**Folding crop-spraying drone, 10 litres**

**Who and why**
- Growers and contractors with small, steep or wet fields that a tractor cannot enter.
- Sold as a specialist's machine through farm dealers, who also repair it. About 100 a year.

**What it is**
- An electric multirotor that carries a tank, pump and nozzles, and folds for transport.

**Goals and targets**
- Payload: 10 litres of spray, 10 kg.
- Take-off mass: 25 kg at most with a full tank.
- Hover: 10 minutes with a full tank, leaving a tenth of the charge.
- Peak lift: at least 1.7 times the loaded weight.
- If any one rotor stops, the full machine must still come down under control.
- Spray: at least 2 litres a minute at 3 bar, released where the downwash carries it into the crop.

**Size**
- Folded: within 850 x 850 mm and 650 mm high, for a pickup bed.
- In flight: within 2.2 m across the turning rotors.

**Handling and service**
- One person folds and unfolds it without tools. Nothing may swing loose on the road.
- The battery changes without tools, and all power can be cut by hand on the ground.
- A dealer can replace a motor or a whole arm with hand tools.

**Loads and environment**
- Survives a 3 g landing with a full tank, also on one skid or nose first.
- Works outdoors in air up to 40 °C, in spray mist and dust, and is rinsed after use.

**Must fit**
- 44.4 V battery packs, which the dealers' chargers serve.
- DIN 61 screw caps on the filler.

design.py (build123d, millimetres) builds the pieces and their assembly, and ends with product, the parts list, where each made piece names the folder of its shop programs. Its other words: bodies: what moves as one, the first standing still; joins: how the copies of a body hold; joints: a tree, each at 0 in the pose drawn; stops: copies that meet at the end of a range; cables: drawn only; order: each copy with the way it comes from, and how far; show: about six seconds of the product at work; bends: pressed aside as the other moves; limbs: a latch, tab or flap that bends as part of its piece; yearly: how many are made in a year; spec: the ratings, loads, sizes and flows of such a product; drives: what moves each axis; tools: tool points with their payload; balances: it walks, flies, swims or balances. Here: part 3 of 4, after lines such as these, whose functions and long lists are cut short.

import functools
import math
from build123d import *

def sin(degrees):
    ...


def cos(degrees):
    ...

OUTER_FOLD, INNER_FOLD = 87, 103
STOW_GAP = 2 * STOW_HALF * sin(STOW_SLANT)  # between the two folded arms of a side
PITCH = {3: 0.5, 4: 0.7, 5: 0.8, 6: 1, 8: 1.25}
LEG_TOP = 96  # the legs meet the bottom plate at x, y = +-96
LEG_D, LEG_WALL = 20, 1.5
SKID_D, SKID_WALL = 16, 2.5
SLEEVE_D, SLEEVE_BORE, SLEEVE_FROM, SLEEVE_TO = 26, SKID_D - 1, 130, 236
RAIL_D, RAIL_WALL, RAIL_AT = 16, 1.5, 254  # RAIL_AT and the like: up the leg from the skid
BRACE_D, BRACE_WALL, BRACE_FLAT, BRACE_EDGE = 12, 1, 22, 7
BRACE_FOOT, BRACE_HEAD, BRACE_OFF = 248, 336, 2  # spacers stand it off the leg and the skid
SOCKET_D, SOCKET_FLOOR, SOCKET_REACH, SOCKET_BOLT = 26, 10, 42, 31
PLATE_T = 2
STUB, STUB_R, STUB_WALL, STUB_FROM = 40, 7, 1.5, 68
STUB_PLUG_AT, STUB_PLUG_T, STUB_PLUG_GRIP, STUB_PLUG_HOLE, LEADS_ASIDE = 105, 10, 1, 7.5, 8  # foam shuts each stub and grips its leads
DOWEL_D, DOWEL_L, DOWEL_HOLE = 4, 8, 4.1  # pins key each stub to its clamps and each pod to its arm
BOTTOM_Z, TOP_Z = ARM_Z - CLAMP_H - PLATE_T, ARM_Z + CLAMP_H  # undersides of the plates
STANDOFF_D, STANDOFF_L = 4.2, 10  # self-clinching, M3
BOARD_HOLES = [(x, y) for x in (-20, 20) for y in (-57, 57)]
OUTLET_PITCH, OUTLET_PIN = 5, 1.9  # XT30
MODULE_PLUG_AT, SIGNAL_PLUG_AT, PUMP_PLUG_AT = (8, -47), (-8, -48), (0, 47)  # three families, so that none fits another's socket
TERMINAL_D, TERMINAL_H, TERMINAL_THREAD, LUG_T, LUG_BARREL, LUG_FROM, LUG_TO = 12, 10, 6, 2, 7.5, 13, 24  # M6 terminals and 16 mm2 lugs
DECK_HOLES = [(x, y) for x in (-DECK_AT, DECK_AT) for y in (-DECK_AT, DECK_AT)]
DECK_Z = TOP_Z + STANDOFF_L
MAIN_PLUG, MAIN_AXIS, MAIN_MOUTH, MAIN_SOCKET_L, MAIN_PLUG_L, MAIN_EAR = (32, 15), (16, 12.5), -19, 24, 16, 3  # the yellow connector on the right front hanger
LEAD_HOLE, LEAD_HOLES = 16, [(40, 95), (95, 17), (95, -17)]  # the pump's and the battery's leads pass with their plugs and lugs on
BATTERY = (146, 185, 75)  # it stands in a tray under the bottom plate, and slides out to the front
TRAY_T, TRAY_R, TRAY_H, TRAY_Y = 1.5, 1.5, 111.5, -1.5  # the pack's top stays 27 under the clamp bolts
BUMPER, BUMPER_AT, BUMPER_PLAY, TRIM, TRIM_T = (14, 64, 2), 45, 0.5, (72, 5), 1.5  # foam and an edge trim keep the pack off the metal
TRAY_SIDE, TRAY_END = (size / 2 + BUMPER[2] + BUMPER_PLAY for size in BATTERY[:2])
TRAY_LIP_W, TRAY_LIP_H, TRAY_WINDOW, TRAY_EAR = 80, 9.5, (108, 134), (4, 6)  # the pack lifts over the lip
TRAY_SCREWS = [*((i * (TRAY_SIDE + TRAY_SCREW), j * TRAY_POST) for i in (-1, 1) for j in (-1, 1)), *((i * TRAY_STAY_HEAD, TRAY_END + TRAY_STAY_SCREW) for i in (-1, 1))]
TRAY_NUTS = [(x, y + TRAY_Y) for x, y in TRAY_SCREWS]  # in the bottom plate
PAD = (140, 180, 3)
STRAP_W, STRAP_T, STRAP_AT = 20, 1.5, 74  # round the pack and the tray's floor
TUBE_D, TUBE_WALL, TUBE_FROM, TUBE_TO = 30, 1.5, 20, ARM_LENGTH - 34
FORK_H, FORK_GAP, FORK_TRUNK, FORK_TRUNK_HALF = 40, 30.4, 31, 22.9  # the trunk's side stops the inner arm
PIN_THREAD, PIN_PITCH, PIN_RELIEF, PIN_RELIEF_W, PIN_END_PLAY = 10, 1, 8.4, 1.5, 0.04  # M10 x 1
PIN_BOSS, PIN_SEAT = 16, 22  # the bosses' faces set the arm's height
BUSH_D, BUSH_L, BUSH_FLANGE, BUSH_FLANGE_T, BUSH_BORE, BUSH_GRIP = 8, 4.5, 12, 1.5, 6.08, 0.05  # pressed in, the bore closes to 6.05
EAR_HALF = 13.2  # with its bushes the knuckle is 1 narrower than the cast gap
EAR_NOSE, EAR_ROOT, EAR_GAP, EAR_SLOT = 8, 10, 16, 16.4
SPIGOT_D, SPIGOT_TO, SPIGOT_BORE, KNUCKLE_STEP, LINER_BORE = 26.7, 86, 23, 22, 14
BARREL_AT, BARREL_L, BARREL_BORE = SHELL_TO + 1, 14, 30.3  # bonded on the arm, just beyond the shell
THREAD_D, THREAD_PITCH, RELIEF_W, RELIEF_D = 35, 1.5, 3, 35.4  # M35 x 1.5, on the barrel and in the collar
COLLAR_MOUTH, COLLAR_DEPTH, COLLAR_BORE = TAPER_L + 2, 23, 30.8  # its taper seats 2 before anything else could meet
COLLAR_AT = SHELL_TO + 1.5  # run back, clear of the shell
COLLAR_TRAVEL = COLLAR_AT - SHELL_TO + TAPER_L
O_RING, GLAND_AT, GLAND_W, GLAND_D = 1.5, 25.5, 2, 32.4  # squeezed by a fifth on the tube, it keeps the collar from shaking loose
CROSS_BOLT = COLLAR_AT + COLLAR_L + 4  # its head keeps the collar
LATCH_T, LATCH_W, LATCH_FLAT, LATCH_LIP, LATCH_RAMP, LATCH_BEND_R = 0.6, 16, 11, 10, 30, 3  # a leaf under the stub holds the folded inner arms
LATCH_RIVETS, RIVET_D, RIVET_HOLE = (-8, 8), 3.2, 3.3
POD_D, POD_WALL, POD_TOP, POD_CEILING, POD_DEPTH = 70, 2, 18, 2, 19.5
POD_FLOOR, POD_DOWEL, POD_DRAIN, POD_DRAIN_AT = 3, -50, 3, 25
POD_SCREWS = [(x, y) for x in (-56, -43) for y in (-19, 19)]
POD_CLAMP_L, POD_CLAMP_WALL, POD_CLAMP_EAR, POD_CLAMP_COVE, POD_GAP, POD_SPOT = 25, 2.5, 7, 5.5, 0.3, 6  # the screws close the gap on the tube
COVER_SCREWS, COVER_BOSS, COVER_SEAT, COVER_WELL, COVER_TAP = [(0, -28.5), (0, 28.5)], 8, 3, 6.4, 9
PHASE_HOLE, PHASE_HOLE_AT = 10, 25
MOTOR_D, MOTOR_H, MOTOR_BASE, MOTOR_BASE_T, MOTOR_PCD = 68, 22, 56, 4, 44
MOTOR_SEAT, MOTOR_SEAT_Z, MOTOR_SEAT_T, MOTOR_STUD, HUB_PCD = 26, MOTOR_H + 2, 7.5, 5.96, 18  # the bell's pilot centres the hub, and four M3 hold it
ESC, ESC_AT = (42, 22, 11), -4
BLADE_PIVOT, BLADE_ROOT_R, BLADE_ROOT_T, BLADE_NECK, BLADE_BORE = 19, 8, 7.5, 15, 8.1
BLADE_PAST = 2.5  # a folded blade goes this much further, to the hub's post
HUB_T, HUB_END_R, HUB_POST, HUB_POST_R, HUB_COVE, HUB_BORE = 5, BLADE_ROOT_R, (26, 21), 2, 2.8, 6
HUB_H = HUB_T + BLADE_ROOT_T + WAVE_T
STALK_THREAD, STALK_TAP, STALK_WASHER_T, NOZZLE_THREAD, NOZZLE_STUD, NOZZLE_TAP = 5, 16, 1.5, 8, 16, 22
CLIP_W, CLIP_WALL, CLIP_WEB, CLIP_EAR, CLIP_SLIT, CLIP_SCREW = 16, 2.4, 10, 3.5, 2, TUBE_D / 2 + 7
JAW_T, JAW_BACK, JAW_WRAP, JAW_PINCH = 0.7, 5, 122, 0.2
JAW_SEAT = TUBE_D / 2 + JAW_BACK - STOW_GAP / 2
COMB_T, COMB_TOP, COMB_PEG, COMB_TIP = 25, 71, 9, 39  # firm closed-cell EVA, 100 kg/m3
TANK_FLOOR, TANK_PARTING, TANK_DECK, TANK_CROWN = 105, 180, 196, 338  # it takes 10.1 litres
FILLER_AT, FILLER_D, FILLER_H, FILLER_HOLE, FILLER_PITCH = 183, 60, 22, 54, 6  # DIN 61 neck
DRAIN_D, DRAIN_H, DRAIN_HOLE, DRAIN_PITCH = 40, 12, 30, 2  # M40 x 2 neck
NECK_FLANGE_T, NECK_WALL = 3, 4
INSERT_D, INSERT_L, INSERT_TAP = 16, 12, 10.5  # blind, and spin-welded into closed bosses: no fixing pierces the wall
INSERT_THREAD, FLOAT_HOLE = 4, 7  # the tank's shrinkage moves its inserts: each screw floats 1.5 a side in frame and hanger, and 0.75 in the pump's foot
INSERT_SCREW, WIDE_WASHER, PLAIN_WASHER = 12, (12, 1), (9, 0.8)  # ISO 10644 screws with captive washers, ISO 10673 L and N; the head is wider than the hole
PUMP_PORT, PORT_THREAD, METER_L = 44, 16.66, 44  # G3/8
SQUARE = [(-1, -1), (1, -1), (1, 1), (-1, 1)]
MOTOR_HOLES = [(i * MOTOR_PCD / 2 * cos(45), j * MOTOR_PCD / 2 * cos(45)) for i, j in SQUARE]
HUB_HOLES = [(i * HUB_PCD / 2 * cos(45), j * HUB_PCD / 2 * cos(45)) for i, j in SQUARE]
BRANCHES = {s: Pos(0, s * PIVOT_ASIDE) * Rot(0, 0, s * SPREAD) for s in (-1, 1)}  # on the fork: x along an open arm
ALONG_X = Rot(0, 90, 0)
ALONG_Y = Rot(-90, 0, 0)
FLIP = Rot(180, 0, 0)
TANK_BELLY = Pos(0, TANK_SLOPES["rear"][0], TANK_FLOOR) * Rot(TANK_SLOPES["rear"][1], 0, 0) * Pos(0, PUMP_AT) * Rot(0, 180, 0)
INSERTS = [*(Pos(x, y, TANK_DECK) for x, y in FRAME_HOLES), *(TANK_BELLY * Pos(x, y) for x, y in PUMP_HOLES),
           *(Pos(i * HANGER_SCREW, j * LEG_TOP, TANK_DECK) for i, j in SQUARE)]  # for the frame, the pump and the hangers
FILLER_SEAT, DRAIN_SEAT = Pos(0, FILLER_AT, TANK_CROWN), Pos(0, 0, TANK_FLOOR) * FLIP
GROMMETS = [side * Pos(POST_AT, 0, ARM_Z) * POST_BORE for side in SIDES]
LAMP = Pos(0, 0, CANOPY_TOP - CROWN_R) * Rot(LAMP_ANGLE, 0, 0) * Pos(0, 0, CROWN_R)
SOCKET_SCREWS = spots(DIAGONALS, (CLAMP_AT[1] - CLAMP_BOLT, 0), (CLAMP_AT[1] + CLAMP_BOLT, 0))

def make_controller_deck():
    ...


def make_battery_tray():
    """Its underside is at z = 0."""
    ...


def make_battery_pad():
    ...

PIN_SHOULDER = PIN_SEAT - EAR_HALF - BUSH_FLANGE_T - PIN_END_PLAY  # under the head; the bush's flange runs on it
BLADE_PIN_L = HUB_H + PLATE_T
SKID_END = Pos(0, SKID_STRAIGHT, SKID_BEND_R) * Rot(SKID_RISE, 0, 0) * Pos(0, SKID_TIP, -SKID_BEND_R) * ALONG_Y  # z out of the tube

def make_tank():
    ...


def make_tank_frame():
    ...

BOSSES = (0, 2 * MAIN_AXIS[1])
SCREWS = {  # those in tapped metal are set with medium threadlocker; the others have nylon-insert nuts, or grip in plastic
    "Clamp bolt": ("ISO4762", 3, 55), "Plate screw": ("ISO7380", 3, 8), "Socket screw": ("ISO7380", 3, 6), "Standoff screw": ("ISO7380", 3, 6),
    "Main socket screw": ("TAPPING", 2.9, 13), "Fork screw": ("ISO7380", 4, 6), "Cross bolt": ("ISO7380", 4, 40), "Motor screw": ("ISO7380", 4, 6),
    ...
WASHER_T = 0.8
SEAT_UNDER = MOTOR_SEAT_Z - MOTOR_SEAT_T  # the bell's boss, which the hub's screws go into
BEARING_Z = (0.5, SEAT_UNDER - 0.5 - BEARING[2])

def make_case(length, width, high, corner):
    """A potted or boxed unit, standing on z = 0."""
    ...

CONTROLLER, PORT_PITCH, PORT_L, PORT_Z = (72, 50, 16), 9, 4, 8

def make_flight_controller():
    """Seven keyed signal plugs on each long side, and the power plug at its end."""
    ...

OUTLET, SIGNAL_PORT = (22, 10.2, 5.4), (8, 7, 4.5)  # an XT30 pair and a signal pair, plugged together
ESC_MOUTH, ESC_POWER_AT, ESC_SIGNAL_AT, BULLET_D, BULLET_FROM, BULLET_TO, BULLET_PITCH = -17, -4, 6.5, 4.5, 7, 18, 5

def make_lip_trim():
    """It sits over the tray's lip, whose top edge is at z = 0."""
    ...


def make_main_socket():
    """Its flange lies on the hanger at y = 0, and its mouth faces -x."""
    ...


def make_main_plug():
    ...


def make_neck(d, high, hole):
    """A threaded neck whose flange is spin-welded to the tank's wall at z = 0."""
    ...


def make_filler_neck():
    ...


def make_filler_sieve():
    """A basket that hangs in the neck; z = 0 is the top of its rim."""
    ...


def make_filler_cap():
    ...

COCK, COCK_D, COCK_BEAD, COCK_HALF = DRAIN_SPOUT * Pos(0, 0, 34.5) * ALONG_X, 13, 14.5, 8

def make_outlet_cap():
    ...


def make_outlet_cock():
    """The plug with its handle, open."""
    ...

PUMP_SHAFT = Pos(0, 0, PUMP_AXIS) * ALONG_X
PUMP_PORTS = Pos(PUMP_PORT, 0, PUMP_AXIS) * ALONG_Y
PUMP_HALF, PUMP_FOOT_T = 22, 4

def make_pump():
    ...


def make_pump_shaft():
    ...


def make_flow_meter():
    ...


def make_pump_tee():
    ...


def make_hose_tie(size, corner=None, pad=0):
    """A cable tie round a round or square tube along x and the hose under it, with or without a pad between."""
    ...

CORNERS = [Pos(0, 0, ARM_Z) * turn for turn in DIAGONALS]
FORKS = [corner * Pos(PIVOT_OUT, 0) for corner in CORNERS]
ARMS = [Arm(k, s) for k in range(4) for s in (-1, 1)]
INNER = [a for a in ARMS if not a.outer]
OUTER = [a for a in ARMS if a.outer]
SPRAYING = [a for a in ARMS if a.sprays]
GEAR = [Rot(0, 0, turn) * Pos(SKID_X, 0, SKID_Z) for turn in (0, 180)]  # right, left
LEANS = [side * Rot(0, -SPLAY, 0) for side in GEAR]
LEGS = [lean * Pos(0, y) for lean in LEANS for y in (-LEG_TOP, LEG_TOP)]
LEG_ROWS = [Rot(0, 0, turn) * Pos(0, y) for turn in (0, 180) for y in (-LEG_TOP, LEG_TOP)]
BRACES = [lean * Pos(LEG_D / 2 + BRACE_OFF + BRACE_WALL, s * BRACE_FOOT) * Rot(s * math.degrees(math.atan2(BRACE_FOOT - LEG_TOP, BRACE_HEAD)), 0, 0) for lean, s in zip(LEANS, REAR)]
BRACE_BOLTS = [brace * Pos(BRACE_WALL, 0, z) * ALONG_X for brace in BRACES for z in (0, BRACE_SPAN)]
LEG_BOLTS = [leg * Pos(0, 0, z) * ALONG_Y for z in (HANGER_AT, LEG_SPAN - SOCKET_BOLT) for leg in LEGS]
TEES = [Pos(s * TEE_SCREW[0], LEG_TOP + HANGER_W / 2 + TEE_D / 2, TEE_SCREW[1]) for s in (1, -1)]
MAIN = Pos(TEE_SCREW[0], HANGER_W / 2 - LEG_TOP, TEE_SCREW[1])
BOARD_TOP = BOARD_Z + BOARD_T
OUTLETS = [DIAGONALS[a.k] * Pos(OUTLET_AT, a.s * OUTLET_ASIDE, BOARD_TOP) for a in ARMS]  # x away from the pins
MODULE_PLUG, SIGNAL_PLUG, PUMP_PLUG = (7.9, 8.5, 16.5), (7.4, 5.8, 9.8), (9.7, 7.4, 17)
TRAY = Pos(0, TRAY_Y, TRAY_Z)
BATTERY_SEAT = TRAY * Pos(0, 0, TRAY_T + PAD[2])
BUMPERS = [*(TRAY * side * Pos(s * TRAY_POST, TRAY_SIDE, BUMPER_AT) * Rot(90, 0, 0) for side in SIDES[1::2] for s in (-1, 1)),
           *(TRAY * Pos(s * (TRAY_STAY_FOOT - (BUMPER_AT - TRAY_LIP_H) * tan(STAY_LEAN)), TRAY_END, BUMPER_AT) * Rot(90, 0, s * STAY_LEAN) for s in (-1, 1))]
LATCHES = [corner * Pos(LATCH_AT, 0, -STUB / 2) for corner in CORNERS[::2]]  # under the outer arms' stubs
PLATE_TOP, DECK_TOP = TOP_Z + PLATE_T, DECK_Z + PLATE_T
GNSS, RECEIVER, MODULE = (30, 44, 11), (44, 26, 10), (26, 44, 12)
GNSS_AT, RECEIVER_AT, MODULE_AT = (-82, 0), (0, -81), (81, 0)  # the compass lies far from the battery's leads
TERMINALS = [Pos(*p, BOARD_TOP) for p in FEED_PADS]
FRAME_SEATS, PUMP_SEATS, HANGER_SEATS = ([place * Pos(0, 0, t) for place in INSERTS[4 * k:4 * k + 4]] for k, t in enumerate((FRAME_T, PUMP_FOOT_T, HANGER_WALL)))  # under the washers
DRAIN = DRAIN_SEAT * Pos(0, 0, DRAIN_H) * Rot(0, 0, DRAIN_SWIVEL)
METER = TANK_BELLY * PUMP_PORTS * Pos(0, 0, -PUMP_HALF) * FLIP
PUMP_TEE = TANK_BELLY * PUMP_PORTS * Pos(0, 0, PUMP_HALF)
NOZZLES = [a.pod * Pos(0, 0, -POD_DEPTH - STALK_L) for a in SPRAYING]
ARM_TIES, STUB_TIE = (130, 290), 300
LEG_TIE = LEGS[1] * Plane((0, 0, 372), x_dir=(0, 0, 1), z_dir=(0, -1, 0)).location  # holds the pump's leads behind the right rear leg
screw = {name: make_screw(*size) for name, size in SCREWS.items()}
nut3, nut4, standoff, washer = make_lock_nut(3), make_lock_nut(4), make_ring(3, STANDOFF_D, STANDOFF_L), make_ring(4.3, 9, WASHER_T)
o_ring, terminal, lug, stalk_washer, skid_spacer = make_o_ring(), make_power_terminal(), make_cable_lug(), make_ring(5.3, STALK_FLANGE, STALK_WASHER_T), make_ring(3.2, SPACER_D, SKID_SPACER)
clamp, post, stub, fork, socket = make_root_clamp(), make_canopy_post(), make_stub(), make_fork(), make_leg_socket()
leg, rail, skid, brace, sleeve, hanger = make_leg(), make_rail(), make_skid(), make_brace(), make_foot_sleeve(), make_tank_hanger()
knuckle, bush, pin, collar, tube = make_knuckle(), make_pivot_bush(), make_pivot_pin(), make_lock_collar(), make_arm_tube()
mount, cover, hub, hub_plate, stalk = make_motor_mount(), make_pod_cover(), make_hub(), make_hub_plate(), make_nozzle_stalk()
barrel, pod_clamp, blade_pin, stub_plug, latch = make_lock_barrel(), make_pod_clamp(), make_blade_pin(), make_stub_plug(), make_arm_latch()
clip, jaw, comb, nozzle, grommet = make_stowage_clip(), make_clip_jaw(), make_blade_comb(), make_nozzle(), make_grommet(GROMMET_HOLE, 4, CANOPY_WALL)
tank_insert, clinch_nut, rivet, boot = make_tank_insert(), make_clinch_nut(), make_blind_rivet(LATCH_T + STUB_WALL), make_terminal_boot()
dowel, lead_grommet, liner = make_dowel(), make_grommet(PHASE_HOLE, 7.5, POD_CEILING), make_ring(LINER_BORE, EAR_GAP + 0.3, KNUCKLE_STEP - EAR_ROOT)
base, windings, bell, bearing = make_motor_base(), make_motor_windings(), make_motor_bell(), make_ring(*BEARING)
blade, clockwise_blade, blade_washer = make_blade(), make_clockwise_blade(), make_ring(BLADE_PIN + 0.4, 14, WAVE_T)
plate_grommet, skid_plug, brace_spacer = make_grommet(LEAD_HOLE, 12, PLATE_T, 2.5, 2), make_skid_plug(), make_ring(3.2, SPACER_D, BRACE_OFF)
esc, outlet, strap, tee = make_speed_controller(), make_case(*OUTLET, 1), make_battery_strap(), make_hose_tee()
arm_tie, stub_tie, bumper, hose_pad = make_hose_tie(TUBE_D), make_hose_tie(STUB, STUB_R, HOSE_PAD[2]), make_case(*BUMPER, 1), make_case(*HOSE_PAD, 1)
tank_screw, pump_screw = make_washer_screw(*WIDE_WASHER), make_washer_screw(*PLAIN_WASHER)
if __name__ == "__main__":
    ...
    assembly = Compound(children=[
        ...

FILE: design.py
        *[place * Pos(OUTLET[0] / 2 - 2, 0) * outlet for place in OUTLETS],  # Motor plug
        Pos(*SIGNAL_PLUG_AT, BOARD_TOP) * make_case(*SIGNAL_PLUG, 0.6),  # Signal plug-1
        Pos(*MODULE_PLUG_AT, BOARD_TOP) * make_case(*MODULE_PLUG, 0.6),  # Module plug-1
        Pos(*PUMP_PLUG_AT, BOARD_TOP) * make_case(*PUMP_PLUG, 0.6),  # Pump plug-1
        *[place * terminal for place in TERMINALS],  # Power terminal
        *[place * Pos(0, 0, TERMINAL_H) * lug for place in TERMINALS],  # Cable lug
        *[place * Pos(0, 0, TERMINAL_H) * boot for place in TERMINALS],  # Terminal boot
        *[Pos(x, y, BOTTOM_Z + PLATE_T) * plate_grommet for x, y in LEAD_HOLES],  # Plate grommet
        *[place * Pos(0, 0, TERMINAL_H + LUG_T) * screw["Terminal screw"] for place in TERMINALS],  # Terminal screw
        Pos(0, 0, DECK_Z) * make_controller_deck(),  # Controller deck-1
        *[Pos(x, y, z) * standoff for holes, z in ((BOARD_HOLES, BOTTOM_Z), (DECK_HOLES, TOP_Z)) for x, y in holes],  # Standoff
        *[Pos(x, y, z) * screw["Standoff screw"] for holes, z in ((BOARD_HOLES, BOARD_TOP), (DECK_HOLES, DECK_TOP)) for x, y in holes],  # Standoff screw
        Pos(0, 0, DECK_TOP) * make_flight_controller(),  # Flight controller-1
        Pos(*GNSS_AT, PLATE_TOP) * make_case(*GNSS, 6),  # Satellite receiver-1
        Pos(*RECEIVER_AT, PLATE_TOP) * make_case(*RECEIVER, 2),  # Radio receiver-1
        Pos(*MODULE_AT, PLATE_TOP) * make_case(*MODULE, 2),  # Power module-1
        TRAY * make_battery_tray(),  # Battery tray-1
        *[Pos(x, y, BOTTOM_Z + PLATE_T) * clinch_nut for x, y in TRAY_NUTS],  # Tray nut
        *[TRAY * Pos(x, y, TRAY_H - TRAY_T) * FLIP * screw["Tray screw"] for x, y in TRAY_SCREWS],  # Tray screw
        TRAY * Pos(0, 0, TRAY_T) * make_battery_pad(),  # Battery pad-1
        *[place * bumper for place in BUMPERS],  # Tray bumper
        TRAY * Pos(0, -TRAY_END - TRAY_T / 2, TRAY_LIP_H) * make_lip_trim(),  # Lip trim-1
        BATTERY_SEAT * make_case(*BATTERY, 6),  # Battery-1
        *[TRAY * Pos(0, s * STRAP_AT) * strap for s in (-1, 1)],  # Battery strap
        MAIN * make_main_socket(),  # Main socket-1
        MAIN * make_main_plug(),  # Main plug-1
        *[MAIN * Pos(0, MAIN_EAR, up) * ALONG_Y * screw["Main socket screw"] for up in BOSSES],  # Main socket screw
        *[row * Pos(LEG_TOP, 0, BOTTOM_Z) * socket for row in LEG_ROWS],  # Leg socket

        *[Pos(x, y, BOTTOM_Z + PLATE_T) * screw["Socket screw"] for x, y in SOCKET_SCREWS],  # Socket screw
        *[place * leg for place in LEGS],  # Leg
        *[lean * Pos(0, 0, RAIL_AT) * Rot(0, 0, 90) * rail for lean in LEANS],  # Rail
        *[side * skid for side in GEAR],  # Skid
        *[side * Rot(0, 0, turn) * Pos(0, SLEEVE_FROM) * ALONG_Y * sleeve for side in GEAR for turn in (0, 180)],  # Foot sleeve
        *[side * Rot(0, 0, turn) * SKID_END * skid_plug for side in GEAR for turn in (0, 180)],  # Skid plug
        *[place * Pos(0, 0, -BRACE_EDGE) * brace for place in BRACES],  # Brace
        *[place * Pos(0, 0, -2 * BRACE_WALL) * FLIP * skid_spacer for place in BRACE_BOLTS[::2]],  # Skid spacer
        *[place * Pos(0, 0, -2 * BRACE_WALL) * FLIP * brace_spacer for place in BRACE_BOLTS[1::2]],  # Brace spacer
        *[place * screw["Skid bolt"] for place in BRACE_BOLTS[::2]],  # Skid bolt
        *[place * screw["Brace bolt"] for place in BRACE_BOLTS[1::2]],  # Brace bolt
        *[place * Pos(0, 0, -2 * BRACE_WALL - BRACE_OFF - d) * FLIP * nut3 for place, d in zip(BRACE_BOLTS, [(LEG_D + SKID_D) / 2, LEG_D] * 2)],  # Brace nut
        *[place * turn * Pos(0, 0, SOCKET_D / 2) * washer for turn in (Location(), FLIP) for place in LEG_BOLTS],  # Leg washer
        *[place * Pos(0, 0, SOCKET_D / 2 + WASHER_T) * screw["Leg bolt"] for place in LEG_BOLTS],  # Leg bolt
        *[place * FLIP * Pos(0, 0, SOCKET_D / 2 + WASHER_T) * nut4 for place in LEG_BOLTS],  # Leg nut
        LEG_TIE * make_hose_tie(LEG_D),  # Leg tie-1
        Location() * make_tank(),  # Tank-1
        *[place * tank_insert for place in INSERTS],  # Tank insert
        *[place * tank_screw for place in FRAME_SEATS + HANGER_SEATS],  # Tank screw
        *[place * pump_screw for place in PUMP_SEATS],  # Pump screw
        Pos(0, 0, TANK_DECK) * make_tank_frame(),  # Tank frame-1
        *[row * hanger for row in LEG_ROWS],  # Tank hanger
        FILLER_SEAT * make_filler_neck(),  # Filler neck-1
        FILLER_SEAT * Pos(0, 0, FILLER_H) * make_filler_sieve(),  # Filler sieve-1
        DRAIN_SEAT * make_neck(DRAIN_D, DRAIN_H, DRAIN_HOLE),  # Outlet neck-1
        FILLER_SEAT * Pos(0, 0, FILLER_H) * make_filler_cap(),  # Filler cap-1
        DRAIN * make_outlet_cap(),  # Outlet cap-1
        DRAIN * COCK * make_outlet_cock(),  # Outlet cock-1
        TANK_BELLY * make_pump(),  # Pump-1
        TANK_BELLY * PUMP_SHAFT * make_pump_shaft(),  # Pump shaft-1
        METER * make_flow_meter(),  # Flow meter-1
        PUMP_TEE * make_pump_tee(),  # Pump tee-1
        *[place * tee for place in TEES],  # Hose tee
        *[place * Pos(0, -0.5) * ALONG_Y * screw["Tee screw"] for place in TEES],  # Tee screw
        *[c * Pos(STUB_TIE, 0) * stub_tie for c in CORNERS],  # Stub tie
        *[c * Pos(STUB_TIE, 0, -STUB / 2) * FLIP * hose_pad for c in CORNERS],  # Hose pad
        *[a.hinge * turn * Pos(0, 0, PIN_SEAT) * pin for a in ARMS for turn in (FLIP, Location())],  # Pivot pin
        *[a.root * knuckle for a in ARMS],  # Knuckle
        *[a.root * turn * Pos(0, 0, -EAR_HALF - BUSH_FLANGE_T) * bush for a in ARMS for turn in (Location(), FLIP)],  # Pivot bush
        *[a.root * Pos(EAR_ROOT, 0) * ALONG_X * liner for a in ARMS],  # Cable liner
        *[a.root * tube for a in ARMS],  # Arm tube
        *[a.root * Pos(BARREL_AT, 0) * ALONG_X * barrel for a in ARMS],  # Lock barrel
        *[a.root * Pos(COLLAR_AT, 0) * ALONG_X * collar for a in ARMS],  # Lock collar
        *[a.root * Pos(COLLAR_AT + GLAND_AT, 0) * ALONG_X * o_ring for a in ARMS],  # Collar ring
        *[a.root * Pos(CROSS_BOLT, 0, TUBE_D / 2) * screw["Cross bolt"] for a in ARMS],  # Cross bolt
        *[a.root * FLIP * Pos(CROSS_BOLT, 0, TUBE_D / 2) * Rot(0, 0, 30) * nut4 for a in ARMS],  # Cross nut
        *[a.pod * mount for a in ARMS],  # Motor mount
        *[a.pod * Pos(POD_DOWEL, 0, POD_TOP - DOWEL_L) * dowel for a in ARMS],  # Pod dowel
        *[a.pod * pod_clamp for a in ARMS],  # Pod clamp
        *[a.pod * Pos(x, y, -POD_GAP - POD_CLAMP_EAR) * FLIP * screw["Pod screw"] for a in ARMS for x, y in POD_SCREWS],  # Pod screw
        *[a.pod * cover for a in ARMS],  # Pod cover
        *[a.pod * Pos(x, y, -COVER_SEAT) * FLIP * screw["Cover screw"] for a in ARMS for x, y in COVER_SCREWS],  # Cover screw
        *[a.pod * Pos(ESC_AT, 0, POD_TOP - POD_CEILING) * esc for a in ARMS],  # Speed controller
        *[a.motor * Pos(PHASE_HOLE_AT, 0) * lead_grommet for a in ARMS],  # Lead grommet
        *[a.motor * base for a in ARMS],  # Motor base
        *[a.motor * windings for a in ARMS],  # Motor windings
        *[a.motor * Pos(0, 0, z) * bearing for a in ARMS for z in BEARING_Z],  # Motor bearing
        *[a.bell * bell for a in ARMS],  # Motor bell
        *[a.motor * Pos(x, y, -POD_CEILING) * FLIP * screw["Motor screw"] for a in ARMS for x, y in MOTOR_HOLES],  # Motor screw
        *[a.hub * hub for a in ARMS],  # Hub
        *[a.hub * Pos(0, 0, HUB_H) * hub_plate for a in ARMS],  # Hub plate
        *[a.hub * Pos(x, y, HUB_H + PLATE_T) * screw["Hub screw"] for a in ARMS for x, y in HUB_HOLES],  # Hub screw
        *[place * Pos(0, 0, -HUB_T) * blade_pin for a in ARMS for place in a.blades],  # Blade pin
        *[place * blade for a in ARMS if a.s > 0 for place in a.blades],  # Anticlockwise blade
        *[place * clockwise_blade for a in ARMS if a.s < 0 for place in a.blades],  # Clockwise blade
        *[place * Pos(0, 0, BLADE_ROOT_T) * blade_washer for a in ARMS for place in a.blades],  # Blade washer
        *[place * Pos(0, 0, BLADE_PIN_L - HUB_T) * screw["Blade screw"] for a in ARMS for place in a.blades],  # Blade screw
        *[a.pod * Pos(0, 0, -POD_DEPTH) * stalk for a in SPRAYING],  # Nozzle stalk
        *[a.pod * Pos(0, 0, POD_FLOOR - POD_DEPTH) * stalk_washer for a in SPRAYING],  # Stalk washer
        *[a.pod * Pos(0, 0, POD_FLOOR - POD_DEPTH + STALK_WASHER_T) * screw["Stalk screw"] for a in SPRAYING],  # Stalk screw
        *[place * nozzle for place in NOZZLES],  # Nozzle
        *[a.root * Pos(x, 0) * arm_tie for a in SPRAYING for x in ARM_TIES],  # Arm tie
        *[a.clip * clip for a in INNER],  # Stowage clip
        *[a.clip * Pos(0, STOW_GAP / 2 + CLIP_SCREW, CLIP_EAR + CLIP_SLIT / 2) * screw["Clip screw"] for a in INNER],  # Clip screw
        *[a.clip * Pos(0, STOW_GAP / 2 + CLIP_SCREW, -CLIP_EAR - CLIP_SLIT / 2) * FLIP * nut3 for a in INNER],  # Clip nut
        *[a.clip * Pos(0, -STOW_GAP / 2) * jaw for a in INNER],  # Clip jaw
        *[a.clip * Pos(0, JAW_SEAT - JAW_T) * Rot(90, 0, 0) * screw["Jaw screw"] for a in INNER],  # Jaw screw
        *[a.clip * Pos(-COMB_T / 2, 0) * Plane.YZ.location * comb for a in INNER],  # Blade comb
    ])


# ================================================================ the product
def named(piece, *numbers):
    return [f"{piece}-{n}" for n in numbers]


def share(piece, n, each):
    """The n-th lot of copies, each to a lot."""
    return named(piece, *range((n - 1) * each + 1, n * each + 1))


def point(place, x=0, y=0, z=0):
    return [round(v, 3) for v in (place * Pos(x, y, z)).position]


def way(place, x=0, y=0, z=0):
    return [round(v, 5) for v in (place * Pos(x, y, z)).position - place.position]


def made(folder, material, finish, **more):
    return {"folder": folder, "material": material, "finish": finish, **more}


def bought(name, material, finish, grams, *threads, **more):
    return {"bought": name, "material": material, "finish": finish, "grams": grams, **({"threads": list(threads)} if threads else {}), **more}


def thread(male, d, pitch, start, end):
    return {"male": male, "d": d, "pitch": pitch, "from": list(start), "to": list(end)}


ALLOY, SOFT_ALLOY, HARD_ALLOY, CAST_ALLOY, SHEET_ALLOY = "aluminium 6061-T6", "aluminium 6061-T4", "aluminium 7075-T6", "aluminium A356", "aluminium 5052-H32"
MOULDED, BLACK, NYLON, MILKY = "PA6-GF30", "black anodised", "black plastic", "#e9e6da plastic"
MOTOR = "brushless outrunner motor 6012, 170 KV, 50 V, 30 A, sealed 688 bearings"
PUMP = "diaphragm pump with motor, 24 V 70 W, 3.5 l/min, bypass valve at 5 bar, ports G3/8"
MAIN_PLUG_NAME = "keyed anti-spark connector with 9 mm bullets, 160 A, 350 A peak"
OUTLET_NAME = "tank outlet M40 x 2: union nut with EPDM seal, strainer, swivelling spout with stop cock and 12 mm push-in"
FORK_THREADS = [thread(False, PIN_THREAD, PIN_PITCH, point(b, z=s * PIN_SEAT), point(b, z=s * FORK_GAP / 2)) for b in BRANCHES.values() for s in (-1, 1)]
pieces = {
    "Bottom plate": made("bottom_plate", ALLOY, BLACK),
    "Top plate": made("top_plate", ALLOY, BLACK),
    "Controller deck": made("controller_deck", ALLOY, BLACK),
    "Root clamp": made("root_clamp", ALLOY, BLACK),
    "Canopy post": made("canopy_post", ALLOY, BLACK),
    "Stub": made("stub", ALLOY, BLACK),
    "Fork": made("fork", CAST_ALLOY, "black paint", threads=FORK_THREADS),
    "Canopy": made("canopy", "ASA", "white plastic"),
    "Power board": made("power_board", "FR4", "green"),
    "Stub plug": made("stub_plug", "foam", "black foam"),
    "Arm latch": made("arm_latch", "stainless spring steel 301", "blackened steel", flexible=True),
    "Battery tray": made("battery_tray", SHEET_ALLOY, BLACK),
    "Battery pad": made("battery_pad", "foam", "black foam"),
    "Leg socket": made("leg_socket", CAST_ALLOY, "black paint"),
    "Leg": made("leg", ALLOY, "black paint"),
    "Rail": made("rail", ALLOY, "black paint"),
    "Skid": made("skid", ALLOY, "black paint"),
    "Brace": made("brace", SOFT_ALLOY, "black paint"),
    "Foot sleeve": made("foot_sleeve", "foam", "black foam"),
    "Tank": made("tank", "HDPE", MILKY),
    "Tank frame": made("tank_frame", ALLOY, BLACK),
    "Tank hanger": made("tank_hanger", MOULDED, NYLON),
    "Pivot pin": made("pivot_pin", "stainless steel 303", "stainless steel", threads=[thread(True, PIN_THREAD, PIN_PITCH, (0, 0, -PIN_RELIEF_W), (0, 0, -PIN_SHOULDER))]),
    "Knuckle": made("knuckle", ALLOY, BLACK),
    "Pivot bush": made("pivot_bush", "phosphor bronze", "bronze"),
    "Arm tube": made("arm_tube", ALLOY, BLACK),
    "Lock barrel": made("lock_barrel", ALLOY, BLACK, threads=[thread(True, THREAD_D, THREAD_PITCH, (0, 0, 0), (0, 0, BARREL_L))]),
    "Lock collar": made("lock_collar", ALLOY, BLACK, threads=[thread(False, THREAD_D, THREAD_PITCH, (0, 0, COLLAR_MOUTH), (0, 0, COLLAR_DEPTH - RELIEF_W))]),
    "Motor mount": made("motor_mount", ALLOY, BLACK),
    "Pod clamp": made("pod_clamp", ALLOY, BLACK),
    "Pod cover": made("pod_cover", MOULDED, NYLON),
    "Hub": made("hub", HARD_ALLOY, BLACK),
    "Hub plate": made("hub_plate", HARD_ALLOY, BLACK),
    "Blade pin": made("blade_pin", "stainless steel 303", "stainless steel"),
    "Nozzle stalk": made("nozzle_stalk", "acetal (POM)", NYLON),
    "Stowage clip": made("stowage_clip", "PA12", NYLON),
    "Blade comb": made("blade_comb", "foam", "black foam"),
    **{name: {"bought": f"{standard} {'' if standard == 'TAPPING' else 'M'}{d}x{length}", "material": "stainless steel A2", "finish": "blackened steel"} for name, (standard, d, length) in SCREWS.items()},
    "Canopy screw": {"bought": "ISO7380 M4x12", "material": "stainless steel A2", "finish": "white paint"},
    **{name: {"bought": f"ISO10511 M{d}", "material": "stainless steel A2", "finish": "blackened steel"} for name, d in (("Clamp nut", 3), ("Brace nut", 3), ("Clip nut", 3), ("Leg nut", 4), ("Cross nut", 4))},
    "Blade washer": bought("light wave spring 8.4 x 14, free height 1.1, 25 N at 0.5", "stainless spring steel", "stainless steel", 0.2, flexible=True),
    **{name: bought(f"slotted spring pin {DOWEL_D} x {DOWEL_L}", "stainless spring steel", "stainless steel", 0.48) for name in ("Stub dowel", "Pod dowel")},
    "Collar ring": {"bought": f"ORING {TUBE_D}x{O_RING}", "material": "rubber EPDM"},
    "Leg washer": {"bought": "ISO7089 M4", "material": "stainless steel A2", "finish": "blackened steel"},
    **{name: bought(f"pan head screw M{INSERT_THREAD} x {INSERT_SCREW} with captive washer {across} x {thick}, ISO 10644", "stainless steel A2", "blackened steel", grams,
                    thread(True, INSERT_THREAD, PITCH[INSERT_THREAD], (0, 0, 0), (0, 0, thick - INSERT_SCREW)))
       for name, (across, thick), grams in (("Tank screw", WIDE_WASHER, 2.7), ("Pump screw", PLAIN_WASHER, 2.2))},
    "Stalk washer": bought("penny washer 5.3 x 30 x 1.5", "stainless steel A2", "stainless steel", 8),
    "Tray nut": {"bought": "CLINCH M3", "material": "stainless steel 303"},
    "Latch rivet": bought("blind rivet 3.2 x 6, dome, aluminium, grip 1.5 to 3.5", "aluminium AlMg3.5", "aluminium", 0.34, set=True),
    "Standoff": {"bought": f"STANDOFF M3x{STANDOFF_L}", "material": "stainless steel 303"},
    "Brace spacer": bought("aluminium round spacer M3 x 2, plain, outside 6", "aluminium", BLACK, 0.11),
    "Skid spacer": bought("aluminium round spacer M3 x 4, plain, outside 6", "aluminium", BLACK, 0.22),
    "Power terminal": bought("solder-in power terminal M6, 250 A", "brass", "tin", 8, thread(False, TERMINAL_THREAD, PITCH[TERMINAL_THREAD], (0, 0, TERMINAL_H), (0, 0, 0))),
    "Cable lug": bought("crimp ring terminal M6, tubular, 16 mm2", "copper", "tin", 4.9),
    "Terminal boot": bought("insulating boot for an M6 ring terminal", "silicone", "black rubber", 2),
    "Grommet": bought("rubber grommet for a 6 mm hole, 6 x 4, 1.5 mm panel", "silicone", "white rubber", 0.23),
    "Lead grommet": bought("rubber grommet for a 10 mm hole, 10 x 7.5, 2 mm panel", "rubber EPDM", "black rubber", 0.45),
    "Plate grommet": bought("rubber grommet for a 16 mm hole, 16 x 12, 2 mm panel", "rubber EPDM", "black rubber", 1.44),
    "Cable liner": bought("rubber cable sleeve 14 x 16 x 12", "rubber EPDM", "black rubber", 0.8),
    "Status lamp": bought("status LED 5 V 0.2 W in a snap-in rubber bezel, for a 10 mm hole", "rubber", "black rubber", 2),
    "Tank insert": bought(f"blind spin-weld plug {INSERT_D} x {INSERT_L} with a brass M{INSERT_THREAD} thread", "HDPE", MILKY, 4.6, thread(False, INSERT_THREAD, PITCH[INSERT_THREAD], (0, 0, 0), (0, 0, -INSERT_TAP))),
    "Skid plug": bought("round tube plug, domed, for tube dia. 16 x 2.5", "rubber EPDM", "black rubber", 2.1),
    "Motor base": bought(MOTOR, "aluminium 7075", BLACK, 26, *[thread(False, 4, PITCH[4], (x, y, 0), (x, y, MOTOR_BASE_T)) for x, y in MOTOR_HOLES]),
    "Motor windings": bought(MOTOR, "copper on silicon steel", "copper", 118),
    "Motor bearing": bought(MOTOR, "bearing steel", "steel", 4),
    "Motor bell": bought(MOTOR, "aluminium and steel", BLACK, 93, *[thread(False, 3, PITCH[3], (x, y, MOTOR_SEAT_Z), (x, y, SEAT_UNDER)) for x, y in HUB_HOLES]),
    "Anticlockwise blade": bought("folding propeller blade 19.5 x 7.5, CCW", "carbon-filled nylon", NYLON, 27),
    "Clockwise blade": bought("folding propeller blade 19.5 x 7.5, CW", "carbon-filled nylon", NYLON, 27),
    "Speed controller": bought("brushless speed controller, potted, 12S 50 V 40 A, limit set to 30 A, with XT30, keyed signal and three 3.5 mm bullet sockets and plugs", "aluminium and resin", BLACK, 34),
    "Motor plug": bought("XT30PW socket with its keyed plug, 15 A, 30 A peak", "nylon and brass", "yellow plastic", 3),
    "Signal plug": bought("JST XH header with its keyed plug, 3 A", "nylon and brass", "white plastic", 0.6),
    "Module plug": bought("JST VH header with its latching plug, 10 A", "nylon and brass", "white plastic", 1.2),
    "Pump plug": bought("Micro-Fit header with its latching plug, 2 poles, 7 A", "nylon and brass", NYLON, 1.2),
    "Flight controller": bought("flight controller with gyroscopes, accelerometers, barometer and an isolated pump output, 5 V 3 W", "aluminium", "grey anodised", 85),
    "Satellite receiver": bought("GNSS receiver with compass, 5 V 0.5 W", "ABS", NYLON, 28),
    "Radio receiver": bought("radio receiver 2.4 GHz with failsafe, 5 V 0.5 W", "ABS", NYLON, 14),
    "Power module": bought("power module, 12S in, 5 V 3 A out, fused, with voltage sensing", "aluminium", BLACK, 30),
    "Battery": bought("lithium polymer battery pack 12S, 44.4 V 16 Ah, 15 C, with 150 A slow fuse, protection board and thermistor", "lithium polymer", "dark grey plastic", 4000),
    "Tray bumper": bought("self-adhesive foam pad 14 x 64 x 2", "foam", "black foam", 0.25),
    "Hose pad": bought("self-adhesive rubber pad 12 x 8 x 5", "rubber EPDM", "black rubber", 0.55),
    "Lip trim": bought("rubber U edge trim for 1.5 mm sheet, 72 long", "rubber EPDM", "black rubber", 1.8),
    "Battery strap": bought("hook-and-loop battery strap 20 x 650, with buckle", "fabric", "black fabric", 14, flexible=True),
    "Main socket": bought(MAIN_PLUG_NAME, "nylon and brass", "yellow plastic", 24),
    "Main plug": bought(MAIN_PLUG_NAME + ", cable plug", "nylon and brass", "yellow plastic", 21),
    "Filler neck": bought("spin-weld tank neck DIN 61", "HDPE", MILKY, 28, thread(True, FILLER_D, FILLER_PITCH, (0, 0, NECK_FLANGE_T), (0, 0, FILLER_H))),
    "Outlet neck": bought("spin-weld tank neck M40 x 2", "HDPE", MILKY, 15, thread(True, DRAIN_D, DRAIN_PITCH, (0, 0, NECK_FLANGE_T), (0, 0, DRAIN_H))),
    "Filler cap": bought("vented screw cap DIN 61 with EPDM seal", "PP", NYLON, 28, thread(False, FILLER_D, FILLER_PITCH, (0, 0, 0), (0, 0, 6 - FILLER_H))),
    "Filler sieve": bought("filler basket 45 x 70, 50 mesh", "PP", "white plastic", 9),
    "Outlet cap": bought(OUTLET_NAME, "PP", "white plastic", 24, thread(False, DRAIN_D, DRAIN_PITCH, (0, 0, 0), (0, 0, 4 - DRAIN_H))),
    "Outlet cock": bought(OUTLET_NAME, "acetal", NYLON, 3),
    "Pump": bought(PUMP, "PP and steel", NYLON, 310, *[thread(False, PORT_THREAD, 1.337, point(PUMP_PORTS, z=s * PUMP_HALF), point(PUMP_PORTS, z=s * (PUMP_HALF - 10))) for s in (-1, 1)]),
    "Pump shaft": bought(PUMP, "stainless steel and copper", "stainless steel", 110),
    "Flow meter": bought("turbine flow meter, 0.3-6 l/min, 5 V Hall sensor, G3/8 to 12 mm push-in", "acetal", "white plastic", 30, thread(True, PORT_THREAD, 1.337, (0, 0, 0), (0, 0, -9))),
    "Pump tee": bought("push-in branch tee G3/8, 8 mm tube, 10 bar", "acetal", NYLON, 18, thread(True, PORT_THREAD, 1.337, (0, 0, 0), (0, 0, -9))),
    "Hose tee": bought("push-in Y connector, 8 mm tube, with screw eye, 10 bar", "acetal", NYLON, 10),
    "Nozzle": bought("flat-fan nozzle 110-015 in a body with anti-drip valve, 8 mm push-in, stud M8", "acetal", NYLON, 22, thread(True, 8, PITCH[8], (0, 0, 0), (0, 0, NOZZLE_STUD))),
    "Clip jaw": bought("spring tool clip for dia. 28-32, plastic-coated", "spring steel", NYLON, 7, flexible=True),
    **{name: bought("cable tie 3.6 x 140, nylon, 180 N", "nylon", NYLON, 0.5, flexible=True) for name in ("Arm tie", "Leg tie")},
    "Stub tie": bought("cable tie 3.6 x 200, nylon, 180 N", "nylon", NYLON, 0.7, flexible=True),
}

bodies, joins, joints, stops, drives, bends, limbs = {"frame": ["Bottom plate-1"]}, [], [], [], [], [], []
Z = [0, 0, 1]
TOP_RPM, THRUST = 6600, 65
LOCK_TURN, LATCH_PRESS, LATCH_ROOT = 360 * COLLAR_TRAVEL / THREAD_PITCH, 6, LATCH_RIVETS[1] + 4


def blades_of(a):
    return share("Anticlockwise blade" if a.s > 0 else "Clockwise blade", a.k + 1, 2)


def one(piece, a):
    return f"{piece}-{a.n}"


for a in ARMS:
    arm, rotor, fold, fork_name = f"arm {a.n}", f"rotor {a.n}", f"fold {a.n}", f"Fork-{a.k + 1}"
    bodies[arm] = [*(one(p, a) for p in ("Knuckle", "Cable liner", "Lead grommet", "Arm tube", "Lock barrel", "Cross bolt", "Cross nut", "Motor mount", "Pod dowel", "Pod clamp", "Pod cover")),
                   *(one(p, a) for p in ("Speed controller", "Motor base", "Motor windings")), *share("Pod screw", a.n, 4), *share("Motor screw", a.n, 4),
                   *(c for p in ("Pivot bush", "Cover screw", "Motor bearing") for c in share(p, a.n, 2))]
    bodies[f"collar {a.n}"] = [one("Lock collar", a), one("Collar ring", a)]
    bodies[rotor] = [*(one(p, a) for p in ("Motor bell", "Hub", "Hub plate")), *share("Hub screw", a.n, 4), *(c for p in ("Blade pin", "Blade washer", "Blade screw") for c in share(p, a.n, 2))]
    joins += [[one("Arm tube", a), one("Knuckle", a), "glue"], [one("Lock barrel", a), one("Arm tube", a), "glue"],
              [one("Motor mount", a), one("Arm tube", a), "clamp"], [one("Pod clamp", a), one("Arm tube", a), "clamp"],
              [one("Speed controller", a), one("Motor mount", a), "glue"], [one("Pod dowel", a), one("Motor mount", a), "press"],
              [one("Cable liner", a), one("Knuckle", a), "press"], [one("Lead grommet", a), one("Motor mount", a), "snap"],
              *([b, one("Knuckle", a), "press"] for b in share("Pivot bush", a.n, 2)), *([p, one("Hub", a), "press"] for p in share("Blade pin", a.n, 2))]
    mate = ARMS[a.mate - 1]
    if a.outer:  # folded, it lies in the clip on its mate
        first, holder = {}, [f"Clip jaw-{INNER.index(mate) + 1}", one("Arm tube", a)]
    else:  # folded, it is latched to its mate's stub, and it opens second
        first, holder = {f"fold {a.mate}": OUTER_FOLD, f"latch {a.n}": LATCH_PRESS}, [f"Arm latch-{mate.k // 2 + 1}", one("Pod cover", a)]
        limbs += [{"name": f"latch {a.n}", "of": holder[0], "box": [[-30, min(mate.s * LATCH_ROOT, mate.s * 90), -15], [30, max(mate.s * LATCH_ROOT, mate.s * 90), 1]],
                   "at": point(LATCHES[mate.k // 2], 0, mate.s * LATCH_ROOT, -LATCH_T / 2), "axis": way(LATCHES[mate.k // 2], -mate.s), "range": [0, LATCH_PRESS]}]
    opened = {**first, fold: a.fold}
    joints += [
        {"name": fold, "type": "hinge", "on": "frame", "moves": arm, "at": point(a.hinge), "axis": [0, 0, -a.s], "range": [0, a.fold], "after": first, "holds_by": holder},
        # five turns bring the collar from the cross bolt's head onto the shell's taper; it never leaves its thread
        {"name": f"lock {a.n}", "type": "screw", "on": arm, "moves": f"collar {a.n}", "at": point(a.root, COLLAR_AT), "axis": way(a.root, -1), "pitch": THREAD_PITCH, "range": [0, LOCK_TURN],
         "after": opened, "holds_by": [one("Collar ring", a), one("Arm tube", a)]},
        {"name": rotor, "type": "hinge", "on": arm, "moves": rotor, "at": point(a.motor), "axis": [0, 0, a.s], "after": opened}]
    stops += [{"joint": fold, "at": a.fold, "between": [one("Arm tube", a), fork_name]},
              {"joint": f"lock {a.n}", "at": 0, "between": [one("Lock collar", a), one("Cross bolt", a)]},
              {"joint": f"lock {a.n}", "at": LOCK_TURN, "between": [one("Lock collar", a), fork_name]}]
    drives += [{"joint": rotor, "by": [one("Motor windings", a), one("Motor bell", a)], "rated": 1.0, "peak": 1.6, "speed": TOP_RPM * 6, "brake": False}]
    for letter, side, place, copy, washer in zip("ab", (1, -1), a.blades, blades_of(a), share("Blade washer", a.n, 2)):
        name = f"blade {a.n}{letter}"
        bodies[name] = [copy]
        joints += [{"name": name, "type": "hinge", "on": rotor, "moves": name, "at": point(place), "axis": [0, 0, side], "range": [-BLADE_PAST, 180 + BLADE_PAST], "after": opened, "holds_by": [washer, copy]}]
for n, a in enumerate(SPRAYING, 1):
    bodies[f"arm {a.n}"] += [f"Nozzle stalk-{n}", f"Stalk washer-{n}", f"Stalk screw-{n}", f"Nozzle-{n}", *share("Arm tie", n, 2)]
    joins += [[tie, one("Arm tube", a), "tie"] for tie in share("Arm tie", n, 2)]
for n, a in enumerate(INNER, 1):
    bodies[f"arm {a.n}"] += [f"{piece}-{n}" for piece in ("Stowage clip", "Clip screw", "Clip nut", "Clip jaw", "Jaw screw")]
    bends += [[f"Clip jaw-{n}", f"Arm tube-{a.mate}"]]
    stops += [{"joint": f"fold {a.n}", "at": 0, "between": [one("Knuckle", a), f"Fork-{a.k + 1}"]}, {"joint": f"fold {a.mate}", "at": 0, "between": [f"Arm tube-{a.mate}", f"Clip jaw-{n}"]}]
    bodies[f"comb {n}"] = [f"Blade comb-{n}"]
    joins += [[f"Stowage clip-{n}", one("Arm tube", a), "clamp"]]
    joints += [{"name": f"comb {n}", "type": "slide", "on": f"arm {a.n}", "moves": f"comb {n}", "at": point(a.clip), "axis": Z, "range": [0, 60], "loose": True}]
bodies.update({"filler cap": ["Filler cap-1"], "pump shaft": ["Pump shaft-1"], "cock": ["Outlet cock-1"]})
joints += [
    {"name": "filler cap", "type": "screw", "on": "frame", "moves": "filler cap", "at": [0, FILLER_AT, TANK_CROWN], "axis": Z, "pitch": FILLER_PITCH, "range": [0, 3 * 360], "comes_out": True},
    {"name": "cock", "type": "hinge", "on": "frame", "moves": "cock", "at": point(DRAIN * COCK), "axis": way(DRAIN * COCK, z=-1), "range": [0, 90], "holds_by": ["Outlet cap-1", "Outlet cock-1"]},
    {"name": "pump", "type": "hinge", "on": "frame", "moves": "pump shaft", "at": point(TANK_BELLY * PUMP_SHAFT), "axis": [1, 0, 0]}]
drives += [{"joint": "pump", "by": ["Pump-1", "Pump shaft-1"], "rated": 0.16, "peak": 0.25, "speed": 3000 * 6, "brake": False}]
for n in range(1, 5):
    side = (n + 1) // 2
    joins += [[f"Fork-{n}", f"Stub-{n}", "glue"], [f"Stub plug-{n}", f"Stub-{n}", "press"], [f"Stub tie-{n}", f"Stub-{n}", "tie"], [f"Hose pad-{n}", f"Stub-{n}", "glue"], [f"Grommet-{n}", "Canopy-1", "snap"],
              [f"Leg-{n}", f"Skid-{side}", "weld"], [f"Leg-{n}", f"Rail-{side}", "weld"],  # TIG, 4643 filler; each side frame is then solution-treated, quenched, straightened and aged to T6
              [f"Foot sleeve-{n}", f"Skid-{side}", "press"], [f"Skid plug-{n}", f"Skid-{side}", "press"]]
ON_BOARD = [*share("Motor plug", 1, 8), "Signal plug-1", "Module plug-1", "Pump plug-1", *share("Power terminal", 1, 2)]
joins += [*([c, "Power board-1", "solder"] for c in ON_BOARD), *([f"Terminal boot-{n}", f"Cable lug-{n}", "press"] for n in (1, 2)),
          *([f"Stub dowel-{n}", f"Root clamp-{n}", "press"] for n in range(1, 17)), ["Leg tie-1", "Leg-2", "tie"],
          *([c, plate, "press"] for n, plate in enumerate(("Bottom plate-1", "Top plate-1"), 1) for c in share("Standoff", n, 4)),  # clinched, after anodising
          *([c, "Bottom plate-1", "press"] for c in share("Tray nut", 1, 6)), ["Filler sieve-1", "Filler neck-1", "rests"],
          *([c, "Top plate-1", "glue"] for c in ("Satellite receiver-1", "Radio receiver-1", "Power module-1")), ["Flight controller-1", "Controller deck-1", "glue"],  # foam tape
          *([c, "Tank-1", "weld"] for c in ("Filler neck-1", "Outlet neck-1", *share("Tank insert", 1, 12))),  # spin-welded
          *([c, "Battery tray-1", "glue"] for c in ("Battery pad-1", "Lip trim-1", *share("Tray bumper", 1, 6))),
          *([c, "Bottom plate-1", "snap"] for c in share("Plate grommet", 1, 3)), ["Status lamp-1", "Canopy-1", "snap"],
          ["Main plug-1", "Main socket-1", "press"],  # its sprung contacts hold it, and a hand pulls it
          *([strap, "Battery-1", "tie"] for strap in share("Battery strap", 1, 2))]  # buckled; opened, they leave the pack standing in its tray


def put(copies, direction=None, travel=30, **more):
    return {"put": [copies] if isinstance(copies, str) else copies, **({"from": direction, "travel": travel} if direction else {}), **more}


def group(name, steps, direction=None, travel=30, **more):
    return [{"group": name, "steps": steps}, put("@" + name, direction, travel, **more)]


def scaled(direction, length):
    return [round(v * length, 3) for v in direction]


DOWNWARD = [0, 0, -1]
BELLY = way(TANK_BELLY, z=1)

# tank and spray gear
order = [put("Tank-1"), put(share("Tank insert", 1, 4) + share("Tank insert", 3, 4), Z, 15), put(share("Tank insert", 2, 4), BELLY, 15)]
order += [put("Filler neck-1", Z), put("Outlet neck-1", DOWNWARD), put("Tank frame-1", Z), put(share("Tank screw", 1, 4), Z)]
order += group("front hanger", [put("Tank hanger-1"), put("Main socket-1", [0, 1, 0]), put(share("Main socket screw", 1, 2), [0, 1, 0])], Z, 60)
order += [put("Tank hanger-4", Z, 60)]
for n, hanger_n in ((1, 2), (2, 3)):
    order += group(f"rear hanger {n}", [put(f"Tank hanger-{hanger_n}"), put(f"Hose tee-{n}", [0, 1, 0]), put(f"Tee screw-{n}", [0, 1, 0])], Z, 160)
order += [put(share("Tank screw", 2, 4), Z, 110)]
order += [put(["Pump-1", "Pump shaft-1"], BELLY), put(share("Pump screw", 1, 4), BELLY, 60), put("Flow meter-1", way(METER, z=1), 20), put("Pump tee-1", way(PUMP_TEE, z=1)),
          put(["Outlet cap-1", "Outlet cock-1"], DOWNWARD), put("Filler sieve-1", Z, 80), put("Filler cap-1", Z)]

# landing gear: each side frame is welded, heat-treated and painted before its sleeves and plugs go on
for n, (lean, side) in enumerate(zip(LEANS, GEAR), 1):
    up, along, out = way(lean, z=1), way(lean, y=1), way(lean, x=1)
    first_leg, second_leg = share("Leg", n, 2)
    steps = [put(f"Skid-{n}"), put(first_leg, up), put(f"Rail-{n}", along), put(second_leg, path=[scaled(along, 12), scaled(up, 30)]),
             *(put(c, along=f"Skid-{n}") for c in share("Foot sleeve", n, 2)),
             *(put(c, way(side * Rot(0, 0, turn) * SKID_END, z=1)) for c, turn in zip(share("Skid plug", n, 2), (0, 180)))]
    order += group(f"side frame {n}", steps, scaled(up, -1), 200)
    order += [put([f"Skid spacer-{n}", f"Brace spacer-{n}"], out), put(f"Brace-{n}", out), put([f"Skid bolt-{n}", f"Brace bolt-{n}"], out, 40), put(share("Brace nut", n, 2), scaled(out, -1), 12),
              put(share("Leg socket", n, 2), up, 50)]
    for lot in (n, n + 2):
        order += [put(share("Leg washer", lot, 2), along, 12), put(share("Leg bolt", lot, 2), along, 40),
                  put(share("Leg washer", lot + 4, 2), scaled(along, -1), 12), put(share("Leg nut", lot, 2), scaled(along, -1), 12)]

# centre frame
order += group("bottom plate", [
    put("Bottom plate-1"), put(share("Standoff", 1, 4), DOWNWARD), put(share("Tray nut", 1, 6), Z), put(share("Plate grommet", 1, 3), Z), put(share("Canopy post", 1, 4), Z),
    put(share("Plate screw", 1, 4), DOWNWARD)], Z)
order += [put(share("Socket screw", 1, 8), Z), put(share("Root clamp", 1, 8), Z), put(share("Stub dowel", 1, 8), Z)]
for n in range(1, 5):  # each stub's two harnesses are drawn through its plug and its fork on the bench
    order += group(f"stub {n}", [put(f"Stub-{n}"), put(f"Stub plug-{n}", way(FORKS[n - 1], -1), 60), put(f"Fork-{n}", way(FORKS[n - 1], 1), 40), put(f"Fork screw-{2 * n - 1}", Z), put(f"Fork screw-{2 * n}", DOWNWARD)], Z, 60)
order += [put(share("Root clamp", 2, 8), Z), put(share("Stub dowel", 2, 8), Z), *group("top plate", [put("Top plate-1"), put(share("Standoff", 2, 4), DOWNWARD)], Z),
          put(share("Clamp bolt", 1, 16), Z, 60), put(share("Clamp nut", 1, 8), DOWNWARD, 12), put(share("Plate screw", 2, 4), Z)]
order += group("battery tray", [put("Battery tray-1"), put("Battery pad-1", Z, 130), put("Lip trim-1", Z),
                                *(put(f"Tray bumper-{n}", way(place, z=1)) for n, place in enumerate(BUMPERS, 1))], path=[[0, 0, -60], [0, -300, 0]])
order += [put(share("Tray screw", 1, 6), DOWNWARD, 125)]

# arms: the harness that hangs from the fork is pulled down the straight, open arm as this is offered up
for a in INNER + OUTER:
    out, (lower, upper) = way(a.root, 1), share("Pivot bush", a.n, 2)
    steps = [put(one("Knuckle", a)), put(one("Cable liner", a), scaled(out, -1), 35), put(lower, DOWNWARD), put(upper, Z), put(one("Arm tube", a), out, 80), put(one("Lock barrel", a), out, 320),
             *group(f"ringed collar {a.n}", [put(one("Lock collar", a)), put(one("Collar ring", a), scaled(out, -1))], out, 320),
             put(one("Cross bolt", a), Z, 40), put(one("Cross nut", a), DOWNWARD)]
    if not a.outer:
        n = INNER.index(a) + 1
        steps += [put(f"Stowage clip-{n}", out, 130), put(f"Clip screw-{n}", Z), put(f"Clip nut-{n}", DOWNWARD, 10),
                  put(f"Clip jaw-{n}", way(a.clip, y=-1)), put(f"Jaw screw-{n}", way(a.clip, y=-1), 60)]
    away = scaled(way(a.root, y=-a.s), 90) if a.outer else [0, 0, 80]
    order += group(f"bare arm {a.n}", steps, path=[scaled(out, 50), away])
    order += [put(c, side, 20) for c, side in zip(share("Pivot pin", a.n, 2), (DOWNWARD, Z))]
for a in ARMS:
    motor = [*(one(p, a) for p in ("Motor base", "Motor windings", "Motor bell")), *share("Motor bearing", a.n, 2)]
    order += group(f"motor {a.n}", [put(one("Motor mount", a)), put([one("Pod dowel", a), one("Lead grommet", a)], Z), put(motor, Z), put(share("Motor screw", a.n, 4), DOWNWARD), put(one("Speed controller", a), DOWNWARD)], Z, 40)
    order += [put(one("Pod clamp", a), DOWNWARD), put(share("Pod screw", a.n, 4), DOWNWARD)]
    if a.sprays:
        n = SPRAYING.index(a) + 1
        order += group(f"nozzle {n}", [put(one("Pod cover", a)), put(f"Nozzle stalk-{n}", DOWNWARD), put(f"Stalk washer-{n}", Z), put(f"Stalk screw-{n}", Z), put(f"Nozzle-{n}", DOWNWARD)], DOWNWARD)
    else:
        order += [put(one("Pod cover", a), DOWNWARD)]
    order += [put(share("Cover screw", a.n, 2), DOWNWARD)]
order += [put(share("Arm latch", 1, 2), DOWNWARD), put(share("Latch rivet", 1, 4), DOWNWARD, 15), put(share("Hose pad", 1, 4), DOWNWARD, 15)]
order += [put(share("Arm tie", 1, 8), in_place="tied"), put(share("Stub tie", 1, 4) + ["Leg tie-1"], in_place="tied")]

# power board, flight electronics, canopy, propellers, battery
order += group("power board", [put("Power board-1"), put(ON_BOARD, Z)], Z, 70)
order += [put(share("Standoff screw", 1, 4), Z, 60), put(share("Cable lug", 1, 2), path=[[0, 0, 6], [-10, 0, 0], [0, 0, 50]]), put(share("Terminal screw", 1, 2), Z, 60),
          put(share("Terminal boot", 1, 2), in_place="threaded")]
order += [put("Controller deck-1", Z), put(share("Standoff screw", 2, 4), Z), put(["Flight controller-1", "Satellite receiver-1", "Radio receiver-1", "Power module-1"], Z)]
order += group("canopy", [put("Canopy-1"), *(put(f"Grommet-{n}", way(place, z=1), 10) for n, place in enumerate(GROMMETS, 1)), put("Status lamp-1", way(LAMP, z=1))], Z, 160)
order += [put(f"Canopy screw-{n}", way(place, z=1), 20) for n, place in enumerate(GROMMETS, 1)]
for a in ARMS:  # each propeller is built on its pins and balanced on the bench; the lower edge of one blade lies under the other
    order += group(f"propeller {a.n}", [put(one("Hub", a)), put(share("Blade pin", a.n, 2), DOWNWARD), *(put(c, Z) for c in blades_of(a)[::a.s]),
                                        put(share("Blade washer", a.n, 2), Z), put(one("Hub plate", a), Z), put(share("Blade screw", a.n, 2), Z)], Z)
order += [put(share("Hub screw", 1, 32), Z), put("Battery-1", path=[[0, 0, TRAY_LIP_H + TRIM_T - TRAY_T - PAD[2] + 1], [0, -300, 0]]), put(share("Battery strap", 1, 2), in_place="threaded"),
          put("Main plug-1", path=[[-40, 0, 0], [0, -200, 0]]), put(share("Blade comb", 1, 4), Z, 60)]


# Supply rails
#   44.4 V: the battery, through its own 150 A slow fuse, the 160 A anti-spark plug and 6 AWG leads to the power board's 250 A terminals;
#           95 A hovering, 230 A for the seconds of a peak, which the controllers' 30 A limits bound.
#           There is no stop button: that plug is the isolator, and pulling it cuts every drive. The receiver's failsafe and disarm stop them in the air.
#   24 V, 5 A: the power board's fused step-down converter, for the pump.
#   5 V, 3 A: the fused power module, on a JST VH plug, for the flight controller and through it for the receivers, the meter and the lamp.
# Drivers and inputs
#   rotor motors (12 A hovering, 28 A at peak): each has its 40 A controller in its pod, fed by two 14 AWG leads through stub, fork and arm
#           with an XT30 at each end, and commanded by a signal lead from the flight controller; no encoder or brake.
#           The leads cross each fold on its axis, so that they keep their length.
#   pump (2.8 A at full spray, 4.4 A at peak): a MOSFET on the power board, gated by the flight controller through a JST XH plug; two 18 AWG leads on a Micro-Fit plug.
#   flow meter, satellite receiver, radio receiver, lamp: one lead each to a port of the flight controller; the lamp's has a loop, so that the canopy can be set aside.
cables = []
WORLD = Location()
RED, DARK, GREY, CLEAR_HOSE = "red silicone", "black silicone", "grey PVC", "#d8d4c0 plastic"


def lay(d, finish, *runs):
    """A cable; each run is a body, a frame, and points with the cable's direction in that frame."""
    through = [[body, point(place, *p), way(place, *Vector(*heading).normalized())] for body, place, *stations in runs for p, heading in stations]
    cables.append({"d": d, "finish": finish, "through": through})


def port(k, side):
    """The mouth of the flight controller's k-th plug, on its front (-1) or rear (1)."""
    return (k * PORT_PITCH, side * (CONTROLLER[1] / 2 + PORT_L), DECK_TOP + PORT_Z)


X, Y = (1, 0, 0), (0, 1, 0)
BUNDLE = [(-0.4, 1.8), (-0.4, -1.8), (2.3, 0)]  # an arm's three leads in the stub's plug
LEAD_Z, PLUG_END, ESC_UNDER = OUTLET[2] / 2, OUTLET[0] - 2, POD_TOP - POD_CEILING - ESC[2]
for a, outlet_place in zip(ARMS, OUTLETS):
    s, arm = a.s, f"arm {a.n}"
    side_x, side_y = SQUARE[(a.k + 2) % 4]
    mouth = port(side_x * (2 if s == side_x * side_y else 3), side_y)
    starts = [(3.5, RED, 0, (outlet_place, ((PLUG_END, -OUTLET_PITCH / 2, LEAD_Z), X))), (3.5, DARK, -3.7, (outlet_place, ((PLUG_END, OUTLET_PITCH / 2, LEAD_Z), X))),
              (2.5, GREY, 3.2, (WORLD, (mouth, (0, side_y, 0)), ((mouth[0], side_y * 41, DECK_Z - 2), DOWNWARD)))]
    ends = [(ESC_POWER_AT + k * OUTLET_PITCH / 2, ESC_UNDER - LEAD_Z) for k in (-1, 1)] + [(ESC_SIGNAL_AT, ESC_UNDER - SIGNAL_PORT[2] / 2)]
    for (d, colour, z, start), (across, up), end in zip(starts, BUNDLE, ends):
        through_plug = [((u, s * (LEADS_ASIDE + across), up), X) for u in (STUB_FROM + (30 if d > 3 else 8), STUB_PLUG_AT + STUB_PLUG_T + 5)]
        lay(d, colour, ("frame", *start), ("frame", CORNERS[a.k], *through_plug, ((165, s * 15, z), X), ((205, s * 3, z), X), ((245, s * 15, z), X)),  # slack
            ("frame", FORKS[a.k], ((-70, s * 4, z), X), ((-22, s * 4, z), X), ((-3.5, s * 16, z), (cos(75), s * sin(75), 0))),
            (arm, a.root, ((EAR_ROOT + 2, -s * 2, z), X), ((KNUCKLE_STEP + 4, -s * 2, z), X), ((CROSS_BOLT, -s * 6.5, z), X)), (arm, a.pod, ((-110, -s * 6, z), X), ((ESC_AT + ESC_MOUTH, *end), X)))
    for k, x in ((-1, 0), (0, 1.6), (1, 0)):  # the motor's three phases
        lay(2.5, DARK, (arm, a.pod, ((ESC_AT + BULLET_TO, k * BULLET_PITCH, ESC_UNDER - 2), X), *[((PHASE_HOLE_AT + x, k * 2.2, z), Z) for z in (14, POD_TOP + MOTOR_BASE_T + 1.5)]))
